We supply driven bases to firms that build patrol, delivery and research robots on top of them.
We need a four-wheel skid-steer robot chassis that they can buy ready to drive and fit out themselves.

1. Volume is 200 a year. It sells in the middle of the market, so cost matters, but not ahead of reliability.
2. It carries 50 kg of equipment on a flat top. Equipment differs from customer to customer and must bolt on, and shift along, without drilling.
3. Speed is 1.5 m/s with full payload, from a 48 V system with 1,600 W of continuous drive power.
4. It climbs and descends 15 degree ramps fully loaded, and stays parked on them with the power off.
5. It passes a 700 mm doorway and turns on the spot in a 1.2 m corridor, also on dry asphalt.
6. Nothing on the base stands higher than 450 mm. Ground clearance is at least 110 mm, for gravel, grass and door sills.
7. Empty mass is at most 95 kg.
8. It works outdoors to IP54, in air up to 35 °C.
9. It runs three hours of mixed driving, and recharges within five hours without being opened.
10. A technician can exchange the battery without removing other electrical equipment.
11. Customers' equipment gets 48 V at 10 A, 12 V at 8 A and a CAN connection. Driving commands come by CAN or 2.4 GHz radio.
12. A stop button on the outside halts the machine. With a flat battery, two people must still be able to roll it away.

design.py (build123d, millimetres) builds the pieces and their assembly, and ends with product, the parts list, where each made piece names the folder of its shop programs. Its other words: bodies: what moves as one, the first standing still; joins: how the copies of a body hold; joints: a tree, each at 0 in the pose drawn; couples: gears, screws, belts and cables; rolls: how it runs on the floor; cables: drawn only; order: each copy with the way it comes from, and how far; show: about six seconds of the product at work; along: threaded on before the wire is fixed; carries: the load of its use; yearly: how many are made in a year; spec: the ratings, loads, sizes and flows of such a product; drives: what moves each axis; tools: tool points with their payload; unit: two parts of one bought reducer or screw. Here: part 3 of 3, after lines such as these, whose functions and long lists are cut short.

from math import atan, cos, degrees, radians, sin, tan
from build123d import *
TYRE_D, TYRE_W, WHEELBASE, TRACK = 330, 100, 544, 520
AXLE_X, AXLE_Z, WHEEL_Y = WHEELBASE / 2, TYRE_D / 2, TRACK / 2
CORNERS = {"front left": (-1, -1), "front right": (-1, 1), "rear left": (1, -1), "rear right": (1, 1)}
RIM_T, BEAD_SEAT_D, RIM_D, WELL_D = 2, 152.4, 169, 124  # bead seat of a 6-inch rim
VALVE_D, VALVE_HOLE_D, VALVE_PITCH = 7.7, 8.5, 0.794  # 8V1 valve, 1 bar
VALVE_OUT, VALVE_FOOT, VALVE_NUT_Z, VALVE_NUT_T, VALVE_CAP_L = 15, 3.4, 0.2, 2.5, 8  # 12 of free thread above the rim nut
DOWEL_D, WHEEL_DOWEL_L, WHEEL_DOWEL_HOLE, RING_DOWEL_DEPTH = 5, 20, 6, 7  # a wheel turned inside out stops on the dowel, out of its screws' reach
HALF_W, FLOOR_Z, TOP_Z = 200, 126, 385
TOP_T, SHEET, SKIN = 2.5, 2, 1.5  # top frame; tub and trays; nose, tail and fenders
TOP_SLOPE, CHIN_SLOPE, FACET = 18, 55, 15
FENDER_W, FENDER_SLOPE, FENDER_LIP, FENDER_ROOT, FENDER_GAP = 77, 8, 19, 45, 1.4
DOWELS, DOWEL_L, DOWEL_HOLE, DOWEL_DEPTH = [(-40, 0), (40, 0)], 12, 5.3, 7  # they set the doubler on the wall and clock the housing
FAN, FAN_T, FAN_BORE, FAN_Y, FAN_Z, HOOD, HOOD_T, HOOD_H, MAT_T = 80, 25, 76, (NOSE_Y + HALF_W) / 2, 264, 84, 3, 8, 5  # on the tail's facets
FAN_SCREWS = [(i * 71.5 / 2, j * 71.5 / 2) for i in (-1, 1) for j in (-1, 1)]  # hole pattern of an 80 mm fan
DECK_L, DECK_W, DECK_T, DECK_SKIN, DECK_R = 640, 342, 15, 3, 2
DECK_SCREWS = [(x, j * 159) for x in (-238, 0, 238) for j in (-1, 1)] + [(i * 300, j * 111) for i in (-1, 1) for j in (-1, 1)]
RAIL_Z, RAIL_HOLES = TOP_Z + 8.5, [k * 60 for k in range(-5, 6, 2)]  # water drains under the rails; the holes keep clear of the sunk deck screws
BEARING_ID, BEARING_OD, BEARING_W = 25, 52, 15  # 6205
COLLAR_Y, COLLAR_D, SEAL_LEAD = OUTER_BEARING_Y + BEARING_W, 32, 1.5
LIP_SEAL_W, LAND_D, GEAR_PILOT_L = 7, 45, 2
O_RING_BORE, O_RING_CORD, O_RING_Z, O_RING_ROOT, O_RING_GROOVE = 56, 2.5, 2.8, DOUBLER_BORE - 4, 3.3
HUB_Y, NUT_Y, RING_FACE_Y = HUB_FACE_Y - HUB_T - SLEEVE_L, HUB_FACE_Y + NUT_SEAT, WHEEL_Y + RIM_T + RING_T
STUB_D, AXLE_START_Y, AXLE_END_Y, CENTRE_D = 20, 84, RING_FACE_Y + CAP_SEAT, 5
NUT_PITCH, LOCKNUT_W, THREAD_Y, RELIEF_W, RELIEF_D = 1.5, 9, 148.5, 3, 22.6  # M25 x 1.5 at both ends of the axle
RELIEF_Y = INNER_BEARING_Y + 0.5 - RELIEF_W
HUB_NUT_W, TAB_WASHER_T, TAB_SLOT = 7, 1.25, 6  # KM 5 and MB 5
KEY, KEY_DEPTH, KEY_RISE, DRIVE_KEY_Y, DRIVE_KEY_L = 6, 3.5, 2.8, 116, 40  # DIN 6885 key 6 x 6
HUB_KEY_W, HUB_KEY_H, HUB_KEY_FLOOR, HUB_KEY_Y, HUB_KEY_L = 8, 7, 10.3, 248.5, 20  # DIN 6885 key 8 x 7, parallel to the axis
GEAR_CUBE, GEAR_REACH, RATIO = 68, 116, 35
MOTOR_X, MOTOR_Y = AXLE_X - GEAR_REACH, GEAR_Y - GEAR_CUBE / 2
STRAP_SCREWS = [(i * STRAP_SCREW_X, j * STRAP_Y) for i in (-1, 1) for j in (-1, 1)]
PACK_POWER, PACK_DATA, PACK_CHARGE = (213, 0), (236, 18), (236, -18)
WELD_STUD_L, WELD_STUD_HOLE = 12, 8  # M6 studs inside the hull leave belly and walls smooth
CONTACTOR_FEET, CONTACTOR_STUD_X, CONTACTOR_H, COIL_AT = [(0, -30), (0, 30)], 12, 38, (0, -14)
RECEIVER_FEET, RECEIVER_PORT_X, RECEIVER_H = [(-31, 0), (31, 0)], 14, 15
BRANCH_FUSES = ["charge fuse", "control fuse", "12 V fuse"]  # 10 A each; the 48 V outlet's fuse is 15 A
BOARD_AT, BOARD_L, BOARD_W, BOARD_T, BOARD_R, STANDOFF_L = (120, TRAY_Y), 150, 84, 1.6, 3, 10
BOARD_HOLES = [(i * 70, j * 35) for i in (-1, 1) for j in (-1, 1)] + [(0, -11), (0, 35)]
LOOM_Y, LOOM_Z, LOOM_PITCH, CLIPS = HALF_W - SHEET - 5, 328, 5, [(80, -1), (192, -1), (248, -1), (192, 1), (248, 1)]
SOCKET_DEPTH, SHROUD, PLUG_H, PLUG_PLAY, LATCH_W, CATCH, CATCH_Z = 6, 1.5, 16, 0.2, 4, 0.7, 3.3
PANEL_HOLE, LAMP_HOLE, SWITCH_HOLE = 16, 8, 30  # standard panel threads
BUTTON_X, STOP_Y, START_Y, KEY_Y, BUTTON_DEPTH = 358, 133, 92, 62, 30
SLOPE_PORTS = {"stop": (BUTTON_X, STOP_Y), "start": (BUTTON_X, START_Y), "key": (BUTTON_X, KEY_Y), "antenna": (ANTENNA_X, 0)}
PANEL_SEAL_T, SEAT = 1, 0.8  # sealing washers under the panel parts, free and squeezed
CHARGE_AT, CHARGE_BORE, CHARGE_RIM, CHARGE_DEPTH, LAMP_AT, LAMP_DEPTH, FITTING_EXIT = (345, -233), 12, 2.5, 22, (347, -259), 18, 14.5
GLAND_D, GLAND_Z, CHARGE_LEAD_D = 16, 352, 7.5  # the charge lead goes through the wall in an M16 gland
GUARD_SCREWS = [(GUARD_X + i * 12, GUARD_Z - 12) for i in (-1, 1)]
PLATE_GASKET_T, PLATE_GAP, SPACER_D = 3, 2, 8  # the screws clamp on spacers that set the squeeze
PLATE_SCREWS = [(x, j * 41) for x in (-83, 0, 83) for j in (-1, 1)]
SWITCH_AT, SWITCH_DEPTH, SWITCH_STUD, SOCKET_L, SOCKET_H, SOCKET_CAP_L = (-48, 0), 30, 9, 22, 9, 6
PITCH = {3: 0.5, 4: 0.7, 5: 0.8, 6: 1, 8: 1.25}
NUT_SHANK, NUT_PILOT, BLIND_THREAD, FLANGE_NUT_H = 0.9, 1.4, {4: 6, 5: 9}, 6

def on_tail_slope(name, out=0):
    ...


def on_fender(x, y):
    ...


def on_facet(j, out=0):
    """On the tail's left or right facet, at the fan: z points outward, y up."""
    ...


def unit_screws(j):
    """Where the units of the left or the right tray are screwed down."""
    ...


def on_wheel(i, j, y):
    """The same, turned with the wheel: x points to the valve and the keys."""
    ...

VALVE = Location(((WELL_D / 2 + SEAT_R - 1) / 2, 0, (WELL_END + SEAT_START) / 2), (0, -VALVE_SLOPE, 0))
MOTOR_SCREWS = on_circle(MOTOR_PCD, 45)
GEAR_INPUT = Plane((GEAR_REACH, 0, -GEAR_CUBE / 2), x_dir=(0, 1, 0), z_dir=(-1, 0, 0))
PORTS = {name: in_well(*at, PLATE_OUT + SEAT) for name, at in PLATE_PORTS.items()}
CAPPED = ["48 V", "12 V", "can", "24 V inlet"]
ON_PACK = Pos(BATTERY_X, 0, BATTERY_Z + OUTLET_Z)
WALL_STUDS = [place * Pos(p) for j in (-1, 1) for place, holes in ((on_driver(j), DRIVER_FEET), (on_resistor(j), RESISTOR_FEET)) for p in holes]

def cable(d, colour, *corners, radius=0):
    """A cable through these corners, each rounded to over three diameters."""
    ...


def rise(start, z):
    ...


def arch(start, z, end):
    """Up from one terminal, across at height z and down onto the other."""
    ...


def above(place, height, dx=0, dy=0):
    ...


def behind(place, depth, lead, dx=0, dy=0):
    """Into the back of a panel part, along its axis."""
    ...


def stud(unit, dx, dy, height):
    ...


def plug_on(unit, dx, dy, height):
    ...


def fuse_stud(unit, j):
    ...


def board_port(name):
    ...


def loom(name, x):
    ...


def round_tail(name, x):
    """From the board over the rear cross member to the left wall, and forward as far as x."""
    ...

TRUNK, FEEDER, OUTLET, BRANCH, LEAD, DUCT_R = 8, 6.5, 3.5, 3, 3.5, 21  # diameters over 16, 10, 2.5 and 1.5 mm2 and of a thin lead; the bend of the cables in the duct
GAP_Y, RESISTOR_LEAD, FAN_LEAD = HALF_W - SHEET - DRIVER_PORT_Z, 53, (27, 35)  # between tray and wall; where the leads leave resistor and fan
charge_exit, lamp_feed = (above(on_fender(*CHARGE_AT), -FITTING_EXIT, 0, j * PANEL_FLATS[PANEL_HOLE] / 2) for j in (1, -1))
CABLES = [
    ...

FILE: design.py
    cable(LEAD, "grey", *round_tail("coil", 165), (122, -180, 368), *rise(plug_on("contactor", *COIL_AT, CONTACTOR_H), 368)[::-1]),
    cable(LEAD, "grey", *arch(board_port("receiver"), 346, plug_on("receiver", -RECEIVER_PORT_X, 0, RECEIVER_H))),
    cable(4, "grey", *arch(board_port("pack"), 335, above(ON_PACK * Pos(PACK_DATA), PLUG_H))),
    *[cable(4, "grey", *loom(name, x), *behind(on_tail_slope(name, SEAT), BUTTON_DEPTH, 22)) for name, x in (("stop", 322), ("start", 314), ("key", 306))],
    cable(4, "grey", *loom("release", 298), *behind(PORTS["release"], BUTTON_DEPTH, 40, 0, -3)),
    cable(BRANCH, "grey", *behind(PORTS["24 V inlet"], SOCKET_L, 22)[::-1], *behind(PORTS["release"], BUTTON_DEPTH, 14, 0, 3)),
    cable(4, "grey", *loom("can", 290), (300, 60, 320), *behind(PORTS["can"], SOCKET_L, 50)),
    cable(LEAD, "grey", *loom("fans", 340), *behind(on_facet(1, -SKIN), FAN_T, 22, *FAN_LEAD)),
    cable(LEAD, "grey", *[p for j in (1, -1) for p in behind(on_facet(j, -SKIN), FAN_T, 16, -j * FAN_LEAD[0], -FAN_LEAD[1])[::-j]]),
    cable(CHARGE_LEAD_D, "black", *arch(above(ON_PACK * Pos(PACK_CHARGE), PLUG_H), 360, fuse_stud("charge fuse", 1))),
    cable(CHARGE_LEAD_D, "black", fuse_stud("charge fuse", -1), (295, -140, 330), (CHARGE_AT[0], -138, GLAND_Z), (CHARGE_AT[0], charge_exit[1], GLAND_Z)),
    cable(BRANCH, "black", lamp_feed, above(on_fender(*LAMP_AT), -FITTING_EXIT, 0, LAMP_HOLE / 2 - 0.7)),
    cable(BRANCH, "black", *rise(stud("receiver", RECEIVER_PORT_X, 0, RECEIVER_H), 356), (290, 30, 356), *behind(on_tail_slope("antenna", SEAT), SOCKET_L, 18)),
]


# ---- Product

def named(piece, first=1, count=1):
    return [f"{piece}-{n}" for n in range(first, first + count)]


def share(n, count, *pieces):
    """The copies of these pieces that belong to corner n."""
    return [copy for piece in pieces for copy in named(piece, (n - 1) * count + 1, count)]


def put(copies, way, travel, **more):
    return {"put": [copies] if isinstance(copies, str) else copies, "from": [round(v, 4) for v in way], "travel": travel, **more}


def by_path(copies, *moves):
    return {"put": [copies] if isinstance(copies, str) else copies, "path": [[round(v, 2) for v in move] for move in moves]}


def made(name, material, finish):
    return {name: {"folder": name.lower().replace(" ", "_"), "material": material, "finish": finish}}


def bought(names, what, finish=None, material=None, grams=None, **more):
    told = {key: value for key, value in (("finish", finish), ("material", material), ("grams", grams)) if value}
    return {name: {"bought": what, **told, **more} for name in names.split(", ")}


def thread(male, d, pitch, start, end):
    return {"male": male, "d": d, "pitch": pitch, "from": list(start), "to": list(end)}


def neck(d):
    return [thread(True, d, 1, (0, 0, 0), (0, 0, -10))]


def capped_neck():
    return [*neck(PANEL_HOLE), thread(True, PANEL_HOLE, 1, (0, 0, 2), (0, 0, SOCKET_H))]


def nut_thread(d):
    return [thread(False, d, 1, (0, 0, 0), (0, 0, -3))]


def blind_nut(name, d):
    return bought(name, f"closed-end weld nut M{d}", "steel", STEEL, threads=[thread(False, d, PITCH[d], (0, 0, -NUT_PILOT), (0, 0, BLIND_THREAD[d]))])


ABOVE, BELOW, AFT, FORE = (0, 0, 1), (0, 0, -1), (1, 0, 0), (-1, 0, 0)
SLOPE_UP = Vector(sin(radians(TOP_SLOPE)), 0, cos(radians(TOP_SLOPE)))
FENDER_UP = Vector(0, -sin(radians(FENDER_SLOPE)), cos(radians(FENDER_SLOPE)))
FENDERS = [f"{corner.capitalize()} fender" for corner in CORNERS]
NUMBERED = [(n, corner, i, j) for n, (corner, (i, j)) in enumerate(CORNERS.items(), 1)]
SIDES = ((1, -1), (2, 1))
TRAYS = {  # each with its units, the copies of their nuts and screws, and its plugs
    -1: ("Power tray-1", ["Fuse holder-1", *named("Branch fuse holder", 1, len(BRANCH_FUSES)), "Payload fuse holder-1", "Contactor-1", "Distribution block-1", "Converter-1"],
         (1, len(unit_screws(-1))), ["Converter plug-1", "Coil plug-1"]),
    1: ("Electronics tray-1", ["Control converter-1", "Radio receiver-1"], (1 + len(unit_screws(-1)), len(unit_screws(1))), ["Control plug-1", "Receiver plug-1"])}
PACK_PLUGS = ["Battery plug-1", "Battery service plug-1", "Battery charge plug-1"]
PLATE_UNITS = ["Payload 48 V socket-1", "Payload 12 V socket-1", "CAN socket-1", "Release inlet-1", "Release button-1"]
STUDS_A_WALL = len(WALL_STUDS) // 2
PAINT, RIM_PAINT, STEEL = "#2b2b2b paint", "#202020 paint", "mild steel S235"
MOTOR_NAME = "brushless servo motor 48 V 400 W 3000 rpm 1.27 N m, 60 mm flange, with 24 V 1.3 N m spring brake and 2500-line encoder, brake socket key A"
TYRE_NAME = "knobby tyre 330 x 100 for a 6-inch rim, with inner tube and threaded 8V1 valve"
GEARBOX_NAME = f"right-angle planetary gearbox {RATIO}:1, 68 mm, 20 mm keyed hollow output, 45 N m rated, 80 N m peak"
STOP_NAME = "emergency stop button 16 mm, twist release, two closed contacts 24 V 3 A"


def hull_steps():
    return [
        {"put": ["Tub-1"]},
        put(named("Floor stud", 1, len(STRAP_SCREWS)), ABOVE, 280),
        *[by_path(share(n, STUDS_A_WALL, "Wall stud"), (0, -j * 20, 0), (0, 0, 280)) for n, j in SIDES],
        by_path(named("Guard nut", 1, len(GUARD_SCREWS)), (0, 20, 0), (0, 0, 80)),
        *[step for n, corner, i, j in NUMBERED for step in (
            {"group": f"doubler {n}", "steps": [{"put": [f"Doubler-{n}"]}, put(share(n, len(DOWELS), "Doubler dowel"), (0, -j, 0), 20)]},
            by_path(f"@doubler {n}", (0, -j * 20, 0), (0, 0, 280)))],
        *[step for n in (1, 2) for step in (
            {"group": f"cross member {n}", "steps": [{"put": [f"Cross member-{n}"]}, put(share(n, 2, "Tray nut"), BELOW, 40)]}, put(f"@cross member {n}", ABOVE, 130))],
        {"group": "top frame", "steps": [
            {"put": ["Top frame-1"]},
            put(named("Deck nut", 1, len(DECK_SCREWS)), BELOW, 40),
            put("Nose-1", BELOW, 30),
            {"group": "tail", "steps": [
                {"put": ["Tail well-1"]},
                put(named("Tail nut", 1, len(PLATE_SCREWS)), FORE, 20),
                put("Tail-1", AFT, 50)]},
            put("@tail", BELOW, 30)]},
        put("@top frame", ABOVE, 220),
        *[put(f"{FENDERS[n - 1]}-1", (0, j * FENDER_UP.Z, FENDER_UP.Y), 30) for n, corner, i, j in NUMBERED]]


def wall_steps(n, j):
    out = on_facet(j).z_axis.direction
    return [
        by_path(f"Fan-{n}", out * -36, (0, -j * 140, 0), (0, 0, -35), (-170, 0, 0), (0, 0, 220)),
        put(f"Filter mat-{n}", out, 20),
        put(f"Vent hood-{n}", out, 20),
        put(share(n, len(FAN_SCREWS), "Fan screw"), out, 30),
        by_path([f"Servo driver-{n}", f"Brake resistor-{n}"], (0, -j * 80, 0), (0, 0, 280)),
        *[by_path(copy, (0, -j * 80, 0), (0, 0, 280)) for copy in share(n, STUDS_A_WALL, "Wall nut")]]


def drive_steps(n, i, j):
    out, inward, to_middle = (0, j, 0), (0, -j, 0), (-i, 0, 0)
    key_side = on_wheel(i, j, 0).x_axis.direction
    return [
        {"group": f"drive {n}", "steps": [
            {"put": [f"Bearing housing-{n}"]},
            {"group": f"axle {n}", "steps": [
                {"put": [f"Axle-{n}"]},
                put(share(2 * n - 1, 1, "Bearing outer ring", "Bearing inner ring"), inward, 150),
                put(f"Bearing spacer-{n}", inward, 140),
                put(share(2 * n, 1, "Bearing outer ring", "Bearing inner ring"), inward, 100),
                put(f"Locknut-{n}", inward, 90)]},
            put(f"@axle {n}", out, 160),
            put(f"Circlip-{n}", out, 60),
            put(f"Lip seal-{n}", out, 60),
            put(f"Drive key-{n}", key_side, 60),
            put(share(n, 1, "Gearbox", "Gearbox output", "Gearbox input"), inward, 80),
            put(share(n, 4, "Gearbox screw"), inward, 90),
            put(share(n, 1, "Motor stator", "Motor rotor", "Motor brake", "Motor encoder"), to_middle, 45),
            put(share(n, 4, "Motor screw"), to_middle, 150),
            put(f"Housing O-ring-{n}", out, 90)]},
        by_path(f"@drive {n}", (0, -j * 44, 0), (0, 0, 11), (0, -j * 92, 0), (-i * 82, 0, 0), (0, 0, 300)),
        put(share(n, 4, "Housing washer"), out, 100),
        put(share(n, 4, "Housing screw"), out, 110)]


def tray_steps(n, j):
    tray, units, screws, plugs = TRAYS[j]
    board = [put(named("Standoff", 1, len(BOARD_HOLES)), BELOW, 20), put("Controller board-1", ABOVE, 50), put(named("Board screw", 1, len(BOARD_HOLES)), ABOVE, 50)]
    return [
        {"group": f"tray {n}", "steps": [
            {"put": [tray]},
            put(named("Unit nut", *screws), BELOW, 20),
            *(board if j > 0 else []),
            put([*units, f"Duct clip-{n}"], ABOVE, 30),
            put(named("Unit screw", *screws), ABOVE, 60),
            put(plugs, ABOVE, 40)]},
        by_path(f"@tray {n}", (0, -j * 42, 0), (0, 0, 120))]


def wheel_steps(n, i, j):
    out, inward = (0, j, 0), (0, -j, 0)
    valve_side, valve_out = on_wheel(i, j, 0).x_axis.direction, (on_wheel(i, j, 0) * VALVE).z_axis.direction
    return [
        put(f"Hub key-{n}", valve_side, 40),
        {"group": f"hub {n}", "steps": [{"put": [f"Hub-{n}"]}, put(f"Wheel dowel-{n}", out, 20)]},
        put(f"@hub {n}", out, 50),
        put(f"Tab washer-{n}", out, 20),
        put(f"Hub nut-{n}", out, 20),
        put(f"Hub cap-{n}", out, 20),
        put(f"Cap screw-{n}", out, 40),
        {"group": f"wheel {n}", "steps": [
            {"put": share(n, 1, "Tyre", "Inner tube", "Valve stem")},
            put(f"Outer rim half-{n}", out, 70, aside={f"Valve stem-{n}": [round(v, 2) for v in valve_out * -(VALVE_OUT + RIM_T + 1)]}),
            put(f"Valve nut-{n}", valve_out, 50),
            put(f"Inner rim half-{n}", inward, 70),
            by_path(f"Rim ring-{n}", Vector(out) * 12, valve_side * -3.6, Vector(out) * 60),
            put(share(n, 4, "Rim screw"), inward, 80),
            put(f"Valve cap-{n}", valve_out, 50)]},
        put(f"@wheel {n}", out, 110),
        put(share(n, 4, "Wheel washer"), out, 60),
        put(share(n, 4, "Wheel screw"), out, 80)]


product = {
    "name": "Four-wheel skid-steer robot chassis",
    "yearly": 200,
    "pieces": {
        **{name: piece for part in ("Tub", "Nose", "Tail", "Tail well", "Top frame", *FENDERS, "Charge guard", "Doubler", "Cross member", "Battery strap") for name, piece in made(part, STEEL, PAINT).items()},
        **made("Deck", "aluminium 6061-T6", "#4a4a4a paint"),
        **made("Deck gasket", "foam", "black foam"),
        **made("Rail", "aluminium 6063-T6", "aluminium"),
        **made("Bearing housing", "aluminium 6061-T6", "aluminium"),
        "Axle": {**made("Axle", "steel C45", "blackened steel")["Axle"],
                 "threads": [thread(True, BEARING_ID, NUT_PITCH, (0, 0, start - COLLAR_Y), (0, 0, end - COLLAR_Y)) for start, end in ((THREAD_Y, RELIEF_Y), (NUT_Y, AXLE_END_Y))]},
        **made("Bearing spacer", "free-cutting steel 11SMnPb30", "blackened steel"),
        **made("Hub", "steel C45", RIM_PAINT),
        **made("Hub cap", "aluminium 6061-T6", RIM_PAINT),
        **made("Outer rim half", "steel DC01", RIM_PAINT),
        **made("Inner rim half", "steel DC01", RIM_PAINT),
        **made("Rim ring", "aluminium 6061-T6", RIM_PAINT),
        **made("Battery tray", "aluminium 5052-H32", "aluminium"),
        **made("Battery pad", "foam", "black foam"),
        **made("Power tray", "aluminium 5052-H32", "aluminium"),
        **made("Electronics tray", "aluminium 5052-H32", "aluminium"),
        **made("Connector plate", "aluminium 5052-H32", PAINT),
        **made("Connector gasket", "foam", "black foam"),
        **made("Controller board", "FR4", "green plastic"),
        **bought("Tyre, Inner tube", TYRE_NAME, "#303030 rubber", "rubber NR"),
        **bought("Valve stem", TYRE_NAME, "blackened steel", "brass", threads=[thread(True, VALVE_D, VALVE_PITCH, (0, 0, -RIM_T), (0, 0, VALVE_OUT))]),
        **bought("Valve nut", "knurled rim nut 8V1", "blackened steel", "brass", threads=[thread(False, VALVE_D, VALVE_PITCH, (0, 0, 0), (0, 0, VALVE_NUT_T))]),
        **bought("Valve cap", "valve cap 8V1", "black plastic", "PP", threads=[thread(False, VALVE_D, VALVE_PITCH, (0, 0, 0), (0, 0, -VALVE_CAP_L))]),
        **bought("Motor stator", MOTOR_NAME, "black paint", "aluminium", 950),
        **bought("Motor rotor", MOTOR_NAME, "steel", "steel", 330),
        **bought("Motor brake", MOTOR_NAME, "dark grey paint", "steel", 340),
        **bought("Motor encoder", MOTOR_NAME, "black plastic", "PA6-GF30", 80),
        **bought("Gearbox", GEARBOX_NAME, "aluminium", "aluminium", 1250, threads=[thread(False, 5, PITCH[5], GEAR_INPUT.from_local_coords((x, y, 0)), GEAR_INPUT.from_local_coords((x, y, 12))) for x, y in MOTOR_SCREWS]),
        **bought("Gearbox output", GEARBOX_NAME, "steel", "steel", 450),
        **bought("Gearbox input", GEARBOX_NAME, "steel", "steel", 200),
        **bought("Bearing outer ring, Bearing inner ring", "BEARING 6205"),
        **bought("Circlip", "circlip DIN 472 52 x 2", "blackened steel", "spring steel", 8, flexible=True),
        **bought("Locknut", "self-locking bearing nut KMK 5, M25 x 1.5", "steel", "steel", 35, threads=[thread(False, BEARING_ID, NUT_PITCH, (0, 0, 0), (0, 0, -LOCKNUT_W))]),

        **bought("Hub nut", "slotted nut KM 5, M25 x 1.5", "zinc steel", "steel", 28, threads=[thread(False, BEARING_ID, NUT_PITCH, (0, 0, 0), (0, 0, -HUB_NUT_W))]),
        **bought("Tab washer", "tab washer MB 5", "zinc steel", "steel", 6),
        **bought("Lip seal", f"radial shaft seal {COLLAR_D} x {BEARING_OD} x {LIP_SEAL_W}", "black rubber", "rubber NBR", 16),
        **bought("Housing O-ring", f"ORING {O_RING_BORE}x{O_RING_CORD}", material="rubber NBR"),
        **bought("Drive key", f"parallel key DIN 6885 A {KEY} x {KEY} x {DRIVE_KEY_L}", "steel", "steel C45"),
        **bought("Hub key", f"parallel key DIN 6885 A {HUB_KEY_W} x {HUB_KEY_H} x {HUB_KEY_L}", "steel", "steel C45"),
        **bought("Doubler dowel", f"ISO2338 {DOWEL_D}x{DOWEL_L}"),
        **bought("Wheel dowel", f"slotted spring pin ISO 8752 {DOWEL_D} x {WHEEL_DOWEL_L}", "blackened steel", "spring steel"),
        **bought("Wheel screw, Housing screw", "ISO4762 M8x25", "zinc steel"),
        **bought("Wheel washer", "ISO7089 M8", "blackened steel"),
        **bought("Housing washer", "bonded seal washer M8, 8.7 x 16 x 1, with an NBR lip", "zinc steel", "steel"),
        **bought("Gearbox screw", "ISO4762 M6x80"),
        **bought("Rim screw", "ISO4762 M6x12", "blackened steel"),
        **bought("Deck screw", "ISO4762 M5x20", "zinc steel"),
        **bought("Cap screw", "ISO4762 M5x20", "zinc steel"),
        **bought("Motor screw", "ISO4762 M5x16"),
        **bought("Tray screw", "ISO4762 M5x10"),
        **bought("Tray washer", "ISO7089 M5"),
        **bought("Unit screw", "ISO4762 M4x10"),
        **bought("Board screw", "ISO4762 M3x6"),
        **bought("Rail screw", "ISO7380 M3x6", "blackened steel"),
        **bought("Plate screw", "ISO7380 M4x10", "stainless steel"),
        **bought("Fan screw", "ISO7380 M4x16", "stainless steel"),
        **bought("Guard screw", "ISO7380 M4x8", "blackened steel"),
        **bought("Plate spacer", f"spacer ring 4.3 x {SPACER_D} x {PLATE_GAP}", "stainless steel", "stainless steel 304"),
        **bought("Floor stud, Wall stud", f"weld stud ISO 13918 PT M6 x {WELD_STUD_L}", "steel", STEEL, threads=[thread(True, 6, PITCH[6], (0, 0, 1), (0, 0, WELD_STUD_L))]),
        **bought("Floor nut, Wall nut", "serrated flange nut DIN 6923 M6", "zinc steel", "steel", threads=[thread(False, 6, PITCH[6], (0, 0, 0), (0, 0, FLANGE_NUT_H))]),
        **blind_nut("Deck nut, Tray nut", 5),
        **blind_nut("Tail nut, Guard nut", 4),
        **bought("Unit nut", "CLINCH M4"),
        **bought("Standoff", f"STANDOFF M3x{STANDOFF_L}"),
        **bought("Battery", "lithium iron phosphate battery pack 48 V 30 Ah, 60 A and 120 A peak, with protection board and thermistor", "#1f4f8f plastic", "ABS", 13000),
        **bought("Servo driver", "dual-channel servo driver 48 V, 2 x 25 A peak, CAN, with brake chopper and enable input", "dark grey paint", "aluminium", 550),
        **bought("Brake resistor", "aluminium-clad brake resistor 4.7 ohm 200 W, 60 V, with thermal cut-out", "aluminium", "aluminium", 380),
        # The right fan blows in, the left one out: 35 m3/h through the mats carry off 12 W for each degree, and the skin another 7
        **bought("Fan", f"axial fan {FAN} x {FAN_T}, 24 V 2.4 W, with M4 inserts", "black plastic", "PBT-GF30 V0", 85,
                 threads=[thread(False, 4, PITCH[4], (x, y, 0), (x, y, -FAN_T)) for x, y in FAN_SCREWS]),
        **bought("Vent hood", f"louvred filter hood IP54 for an {FAN} mm fan", "black plastic", "ASA"),
        **bought("Filter mat", f"filter mat G3 for an {FAN} mm fan", "black foam", "foam"),
        **bought("Fuse holder", "bolt-down fuse 58 V 60 A in its holder", "black plastic", "PA6-GF30 V0", 60),
        **bought("Branch fuse holder", "blade fuse 58 V 10 A in its stud holder", "black plastic", "PA6-GF30 V0", 15),
        **bought("Payload fuse holder", "blade fuse 58 V 15 A in its stud holder", "black plastic", "PA6-GF30 V0", 15),
        **bought("Contactor", "DC contactor 48 V 100 A with precharge, 24 V coil, socket key B", "black plastic", "PBT-GF30 V0", 190),
        **bought("Distribution block", "two-pole terminal block 48 V 100 A, five studs a pole", "grey plastic", "PA6-GF30 V0", 150),
        **bought("Converter", "DC-DC converter 48 V to 12 V 8 A, common ground, current-limited, socket key C", "aluminium", "aluminium", 240),
        **bought("Control converter", "DC-DC converter 48 V to 24 V 5 A, common ground, current-limited, socket key D", "aluminium", "aluminium", 240),
        **bought("Radio receiver", "radio receiver 2.4 GHz 5 V, S.BUS output, socket with offset key", "black plastic", "ABS", 25),
        **bought("Antenna", "panel antenna 2.4 GHz, M16", "black plastic", "ASA", 20, threads=neck(PANEL_HOLE)),
        **bought("Stop switch", STOP_NAME, "black plastic", "PA6-GF30", 14, threads=neck(PANEL_HOLE)),
        **bought("Stop button", STOP_NAME, "#c8202a plastic", "PC", 6),
        **bought("Start button, Release button", "push button 16 mm 24 V 2 A", "stainless steel", "stainless steel 304", 18, threads=neck(PANEL_HOLE)),
        **bought("Key switch", "key switch 16 mm 24 V 3 A", "chrome", "zinc", 28, threads=neck(PANEL_HOLE)),
        **bought("Main switch", "battery isolator switch 60 V 100 A, M30", "black plastic", "PA6-GF30 V0", 90, threads=neck(SWITCH_HOLE)),
        **bought("Charge socket", "sealed charging socket 58 V 10 A, three poles, M16, side outlet", "#3a3a3a plastic", "PA6-GF30 V0", 15, threads=neck(PANEL_HOLE)),
        **bought("Charge cap", "sealing bung for the charging socket", "#3a3a3a rubber", "rubber EPDM"),
        **bought("Charge lamp", "flush indicator lamp 12 V 0.2 W, M8, side outlet", "black plastic", "PC", 4, threads=neck(LAMP_HOLE)),
        **bought("Payload 48 V socket", "panel socket 48 V 15 A, two female contacts, M16", "nickel", "zinc", 16, threads=capped_neck()),
        **bought("Payload 12 V socket", "panel socket 12 V 8 A, three female contacts, M16", "nickel", "zinc", 16, threads=capped_neck()),
        **bought("CAN socket", "panel socket for CAN, four female contacts, M16", "nickel", "zinc", 16, threads=capped_neck()),
        **bought("Release inlet", "panel inlet 24 V 5 A, two pins, M16", "nickel", "zinc", 16, threads=capped_neck()),
        # The lanyards of caps and bung are not drawn
        **bought("Socket cap", "sealing screw cap M16 x 1, IP67", "black plastic", "PA6", threads=[thread(False, PANEL_HOLE, 1, (0, 0, 0), (0, 0, -SOCKET_CAP_L))]),
        **bought("Button nut, Charge socket nut, Socket nut", "panel nut M16 x 1", "nickel", "brass", 3, threads=nut_thread(PANEL_HOLE)),
        **bought("Main switch nut", "panel nut M30 x 1", "nickel", "brass", 9, threads=nut_thread(SWITCH_HOLE)),
        **bought("Lamp nut", "panel nut M8 x 1", "nickel", "brass", 1, threads=nut_thread(LAMP_HOLE)),
        **bought("Motor plug, Driver power plug", "keyed latching plug, four poles, 23 A", "black plastic", "PA6 V0", 6),
        **bought("Encoder plug, Driver signal plug", "keyed latching plug, eight poles, 3 A", "white plastic", "PA6 V0", 2),
        **bought("Receiver plug", "keyed latching plug, eight poles, 3 A, offset key", "white plastic", "PA6 V0", 2),
        **bought("Driver bus plug", "keyed latching plug, five poles, 3 A", "grey plastic", "PA6 V0", 2),
        **bought("Resistor plug", "keyed latching plug, two poles, 20 A", "black plastic", "PA6 V0", 3),
        **bought("Brake plug", "keyed latching plug, two poles, 13 A, key A", "white plastic", "PA6 V0", 2),
        **bought("Coil plug", "keyed latching plug, two poles, 13 A, key B", "white plastic", "PA6 V0", 2),
        **bought("Converter plug", "keyed latching plug, two poles, 13 A, key C", "white plastic", "PA6 V0", 2),
        **bought("Control plug", "keyed latching plug, two poles, 13 A, key D", "white plastic", "PA6 V0", 2),
        **bought("Battery plug", "keyed latching plug, two poles, 120 A", "yellow plastic", "PA6 V0", 30),
        **bought("Battery service plug", "keyed latching plug, six poles, 3 A", "white plastic", "PA6 V0", 3),
        **bought("Battery charge plug", "keyed latching plug, three poles, 16 A", "red plastic", "PA6 V0", 4),
        **bought("Cable gland", f"GLAND M{GLAND_D}", "black plastic"),
        **bought("Gland nut", f"gland nut M{GLAND_D} x 1.5", "nickel", "brass", 2, threads=[thread(False, GLAND_D, 1.5, (0, 0, 0), (0, 0, -3))]),
        **bought("Gland seal", f"flat sealing washer M{GLAND_D}", "black rubber", "rubber EPDM"),
        **bought("Button seal, Socket seal", f"flat sealing washer M{PANEL_HOLE}", "black rubber", "rubber EPDM"),
        **bought("Main switch seal", f"flat sealing washer M{SWITCH_HOLE}", "black rubber", "rubber EPDM"),
        **bought("Cable clip", "self-adhesive flat cable clip 46 mm, with a hinged bridge", "white plastic", "PA6"),
        **bought("Duct clip", "self-adhesive flat cable clip 23 mm, with a hinged bridge", "white plastic", "PA6"),
    },
    "bodies": {
        "chassis": ["Tub-1"],
        **{f"{corner} wheel": share(n, 1, "Axle", "Bearing spacer", "Locknut", "Drive key", "Gearbox output", "Hub key", "Hub", "Wheel dowel", "Tab washer", "Hub nut", "Hub cap", "Cap screw",
                                    "Tyre", "Inner tube", "Valve stem", "Valve nut", "Valve cap", "Outer rim half", "Inner rim half", "Rim ring")
           + share(n, 2, "Bearing inner ring") + share(n, 4, "Rim screw", "Wheel washer", "Wheel screw") for n, corner, i, j in NUMBERED},
        **{f"{corner} rotor": share(n, 1, "Motor rotor", "Gearbox input") for n, corner, i, j in NUMBERED},
    },
    # Every screw goes in with medium threadlocker, which is no join here
    "joins": [
        *[[copy, "Tub-1", "weld"] for copy in ["Nose-1", "Tail-1", "Top frame-1", *[f"{name}-1" for name in FENDERS], *named("Doubler", 1, 4)]],
        *[[f"Cross member-{n}", copy, "weld"] for n in (1, 2) for copy in share(n, 2, "Doubler")],
        *[[copy, "Top frame-1", "weld"] for copy in ("Nose-1", "Tail-1")],
        *[[copy, "Top frame-1", "weld"] for copy in named("Deck nut", 1, len(DECK_SCREWS))],
        *[[copy, f"Cross member-{n}", "weld"] for n in (1, 2) for copy in share(n, 2, "Tray nut")],
        *[[copy, "Tub-1", "weld"] for copy in named("Floor stud", 1, len(STRAP_SCREWS)) + named("Wall stud", 1, len(WALL_STUDS)) + named("Guard nut", 1, len(GUARD_SCREWS))],
        ["Tail well-1", "Tail-1", "weld"],
        *[[copy, "Tail well-1", "weld"] for copy in named("Tail nut", 1, len(PLATE_SCREWS))],
        # Nuts and standoffs are clinched: the sheet flows into a knurl and an undercut that are not drawn
        *[[copy, tray, "press"] for tray, units, screws, plugs in TRAYS.values() for copy in named("Unit nut", *screws)],
        *[[copy, "Electronics tray-1", "press"] for copy in named("Standoff", 1, len(BOARD_HOLES))],
        *[[copy, "Tub-1", "glue"] for copy in named("Cable clip", 1, len(CLIPS))],
        *[[f"Duct clip-{n}", holder, "glue"] for n, holder in enumerate(("Power tray-1", "Electronics tray-1", "Cross member-1", "Cross member-2"), 1)],
        # The bearings' outer rings slide into H7 and have no join: the pair stands between the housing's shoulder and the circlip.
        # The inner rings are also clamped by the locknut, and the tyre's beads by its air.
        *[[copy, f"{holder}-{n}", "press"] for n, *_ in NUMBERED for piece, count, holder in (
            ("Doubler dowel", len(DOWELS), "Doubler"), ("Bearing inner ring", 2, "Axle"), ("Lip seal", 1, "Bearing housing"), ("Wheel dowel", 1, "Hub"),
            ("Tyre", 1, "Outer rim half"), ("Tyre", 1, "Inner rim half")) for copy in share(n, count, piece)],
        ["Charge cap-1", "Charge socket-1", "press"],
        *[[f"{plug}-{n}", f"{holder}-{n}", "snap"] for n, *_ in NUMBERED for plug, holder in (("Motor plug", "Motor stator"), ("Brake plug", "Motor brake"), ("Encoder plug", "Motor encoder"))],
        *[[copy, f"Servo driver-{1 if j < 0 else 2}", "snap"] for n, corner, i, j in NUMBERED for copy in share(n, 1, "Driver power plug", "Driver signal plug")],
        *[[copy, f"Servo driver-{n}", "snap"] for n in (1, 2) for copy in share(n, 1, "Driver bus plug", "Resistor plug")],
        *[[copy, "Battery-1", "snap"] for copy in PACK_PLUGS],
        ["Converter plug-1", "Converter-1", "snap"],
        ["Control plug-1", "Control converter-1", "snap"],
        ["Coil plug-1", "Contactor-1", "snap"],
        ["Receiver plug-1", "Radio receiver-1", "snap"],
        *[[copy, "Battery tray-1", "glue"] for copy in named("Battery pad", 1, 2)],  # self-adhesive, like the deck gasket and the clips
        ["Deck gasket-1", "Deck-1", "glue"],
    ],
    "joints": [
        *[{"name": f"{corner} wheel", "type": "hinge", "on": "chassis", "moves": f"{corner} wheel", "at": [i * AXLE_X, j * WHEEL_Y, AXLE_Z], "axis": [0, 1, 0]} for n, corner, i, j in NUMBERED],
        *[{"name": f"{corner} rotor", "type": "hinge", "on": "chassis", "moves": f"{corner} rotor", "at": [i * MOTOR_X, j * MOTOR_Y, AXLE_Z], "axis": [1, 0, 0]} for n, corner, i, j in NUMBERED],
    ],
    "couples": [{"follows": f"{corner} rotor", "drive": f"{corner} wheel", "ratio": i * j * RATIO, "between": share(n, 1, "Gearbox input", "Gearbox output"), "unit": True} for n, corner, i, j in NUMBERED],
    # 1.27 N m x 35 x 0.9 = 40 N m at 86 rpm, or 1.5 m/s; each brake holds 45 N m. The drivers limit the peak to 70 N m, and allow more than 40 for 20 s in a minute
    "drives": [{"joint": f"{corner} wheel", "by": share(n, 1, "Motor stator", "Motor rotor"), "rated": 40, "peak": 70, "speed": 514, "brake": True} for n, corner, i, j in NUMBERED],
    "rolls": {"along": [-1, 0, 0], "wheels": [[f"{corner} wheel", f"Tyre-{n}"] for n, corner, i, j in NUMBERED]},
    "tools": [{"on": "Deck-1", "at": [0, 0, TOP_Z + DECK_T], "payload_kg": 50}],
    "carries": [{"on": ["Deck-1"], "newtons": 500}],
    "cables": CABLES,
    "order": [
        *hull_steps(),
        *[step for n, j in SIDES for step in wall_steps(n, j)],
        *[step for n, corner, i, j in NUMBERED for step in drive_steps(n, i, j)],
        put([copy for plug in ("Motor plug", "Brake plug", "Encoder plug") for copy in named(plug, 1, 4)], ABOVE, 220),
        *[by_path(share(n, 1, "Driver power plug", "Driver signal plug"), (0, 0, 40), (0, -j * 70, 0), (0, 0, 160)) for n, corner, i, j in NUMBERED],
        *[by_path(share(n, 1, "Driver bus plug", "Resistor plug"), (0, 0, 40), (0, -j * 70, 0), (0, 0, 160)) for n, j in SIDES],
        *[by_path(piece, (0, 70, 0), (-100, 0, 0), (0, 0, 80)) for piece in ("Gland seal-1", "Cable gland-1")],
        by_path("Gland nut-1", (0, -15, 0), (0, 0, -50), (0, -80, 0)),
        *[by_path(f"Cable clip-{n}", (0, -j * 10, 0), (0, 0, -10), (0, -j * 60, 0), (0, 0, 90)) for n, (x, j) in enumerate(CLIPS, 1)],
        *[by_path(f"Duct clip-{n}", (0, 0, 10), (-i * 20, 0, 0), (0, 0, 100)) for n, i in ((3, -1), (4, 1))],
        put(named("Button seal", 1, len(SLOPE_PORTS)), SLOPE_UP, 20),
        put(["Stop switch-1", "Stop button-1"], SLOPE_UP, 50),
        put(["Start button-1", "Key switch-1", "Antenna-1"], SLOPE_UP, 50),
        *[by_path(f"Button nut-{n}", SLOPE_UP * -(SOCKET_L if name == "antenna" else BUTTON_DEPTH), (-120, 0, 0), (0, -10, 0), (0, 0, 80)) for n, name in enumerate(SLOPE_PORTS, 1)],
        put(["Charge socket-1", "Charge lamp-1"], FENDER_UP, 40),
        by_path(["Charge socket nut-1", "Lamp nut-1"], FENDER_UP * -50, (0, -80, 0)),
        put("Charge cap-1", FENDER_UP, 20),
        by_path("Charge guard-1", (0, 0, -10), (0, -90, 0)),
        put(named("Guard screw", 1, len(GUARD_SCREWS)), (0, -1, 0), 90),
        {"group": "connector plate", "steps": [
            {"put": ["Connector plate-1"]},
            put(["Main switch seal-1", *named("Socket seal", 1, len(PLATE_UNITS))], AFT, 20),
            put(["Main switch-1", *PLATE_UNITS], AFT, 60),
            put(["Main switch nut-1", *named("Socket nut", 1, len(PLATE_UNITS))], FORE, 50),
            put(named("Socket cap", 1, len(CAPPED)), AFT, 30),
            put("Connector gasket-1", FORE, 50),
            put(named("Plate spacer", 1, len(PLATE_SCREWS)), FORE, 50)]},
        put("@connector plate", AFT, 80),
        put(named("Plate screw", 1, len(PLATE_SCREWS)), AFT, 50),
        *[step for n, j in SIDES for step in tray_steps(n, j)],
        put(named("Tray washer", 1, 4), ABOVE, 120),
        put(named("Tray screw", 1, 4), ABOVE, 120),
        put("Battery tray-1", ABOVE, 290),
        put(named("Battery pad", 1, 2), ABOVE, 290),
        put("Battery-1", ABOVE, 290),
        put(named("Battery strap", 1, 2), ABOVE, 290),
        put(named("Floor nut", 1, len(STRAP_SCREWS)), ABOVE, 290),
        put(PACK_PLUGS, ABOVE, 120),  # last in and first out: the harness is dead without them
        *[step for n, corner, i, j in NUMBERED for step in wheel_steps(n, i, j)],
        {"group": "deck", "steps": [
            {"put": ["Deck-1"]},
            put("Deck gasket-1", BELOW, 20),
            *[put(share(n, len(RAIL_HOLES), "Rail screw"), (0, j, 0), 20) for n, j in SIDES],
            put(named("Rail", 1, 2), FORE, DECK_L + 10)]},
        put("@deck", ABOVE, 30),
        put(named("Deck screw", 1, len(DECK_SCREWS)), ABOVE, 40),
    ],
    "show": [{"move": {"roll": 900}, "seconds": 2.5}, {"move": {"roll": -300}, "seconds": 2.5}, {"move": {"roll": 0}, "seconds": 1}],
    "spec": {"size": [WHEELBASE + TYRE_D, TRACK + TYRE_W, None], "grams": 85000, "volts": 48, "watts": 1600, "ip": 54, "run_hours": 3},
}
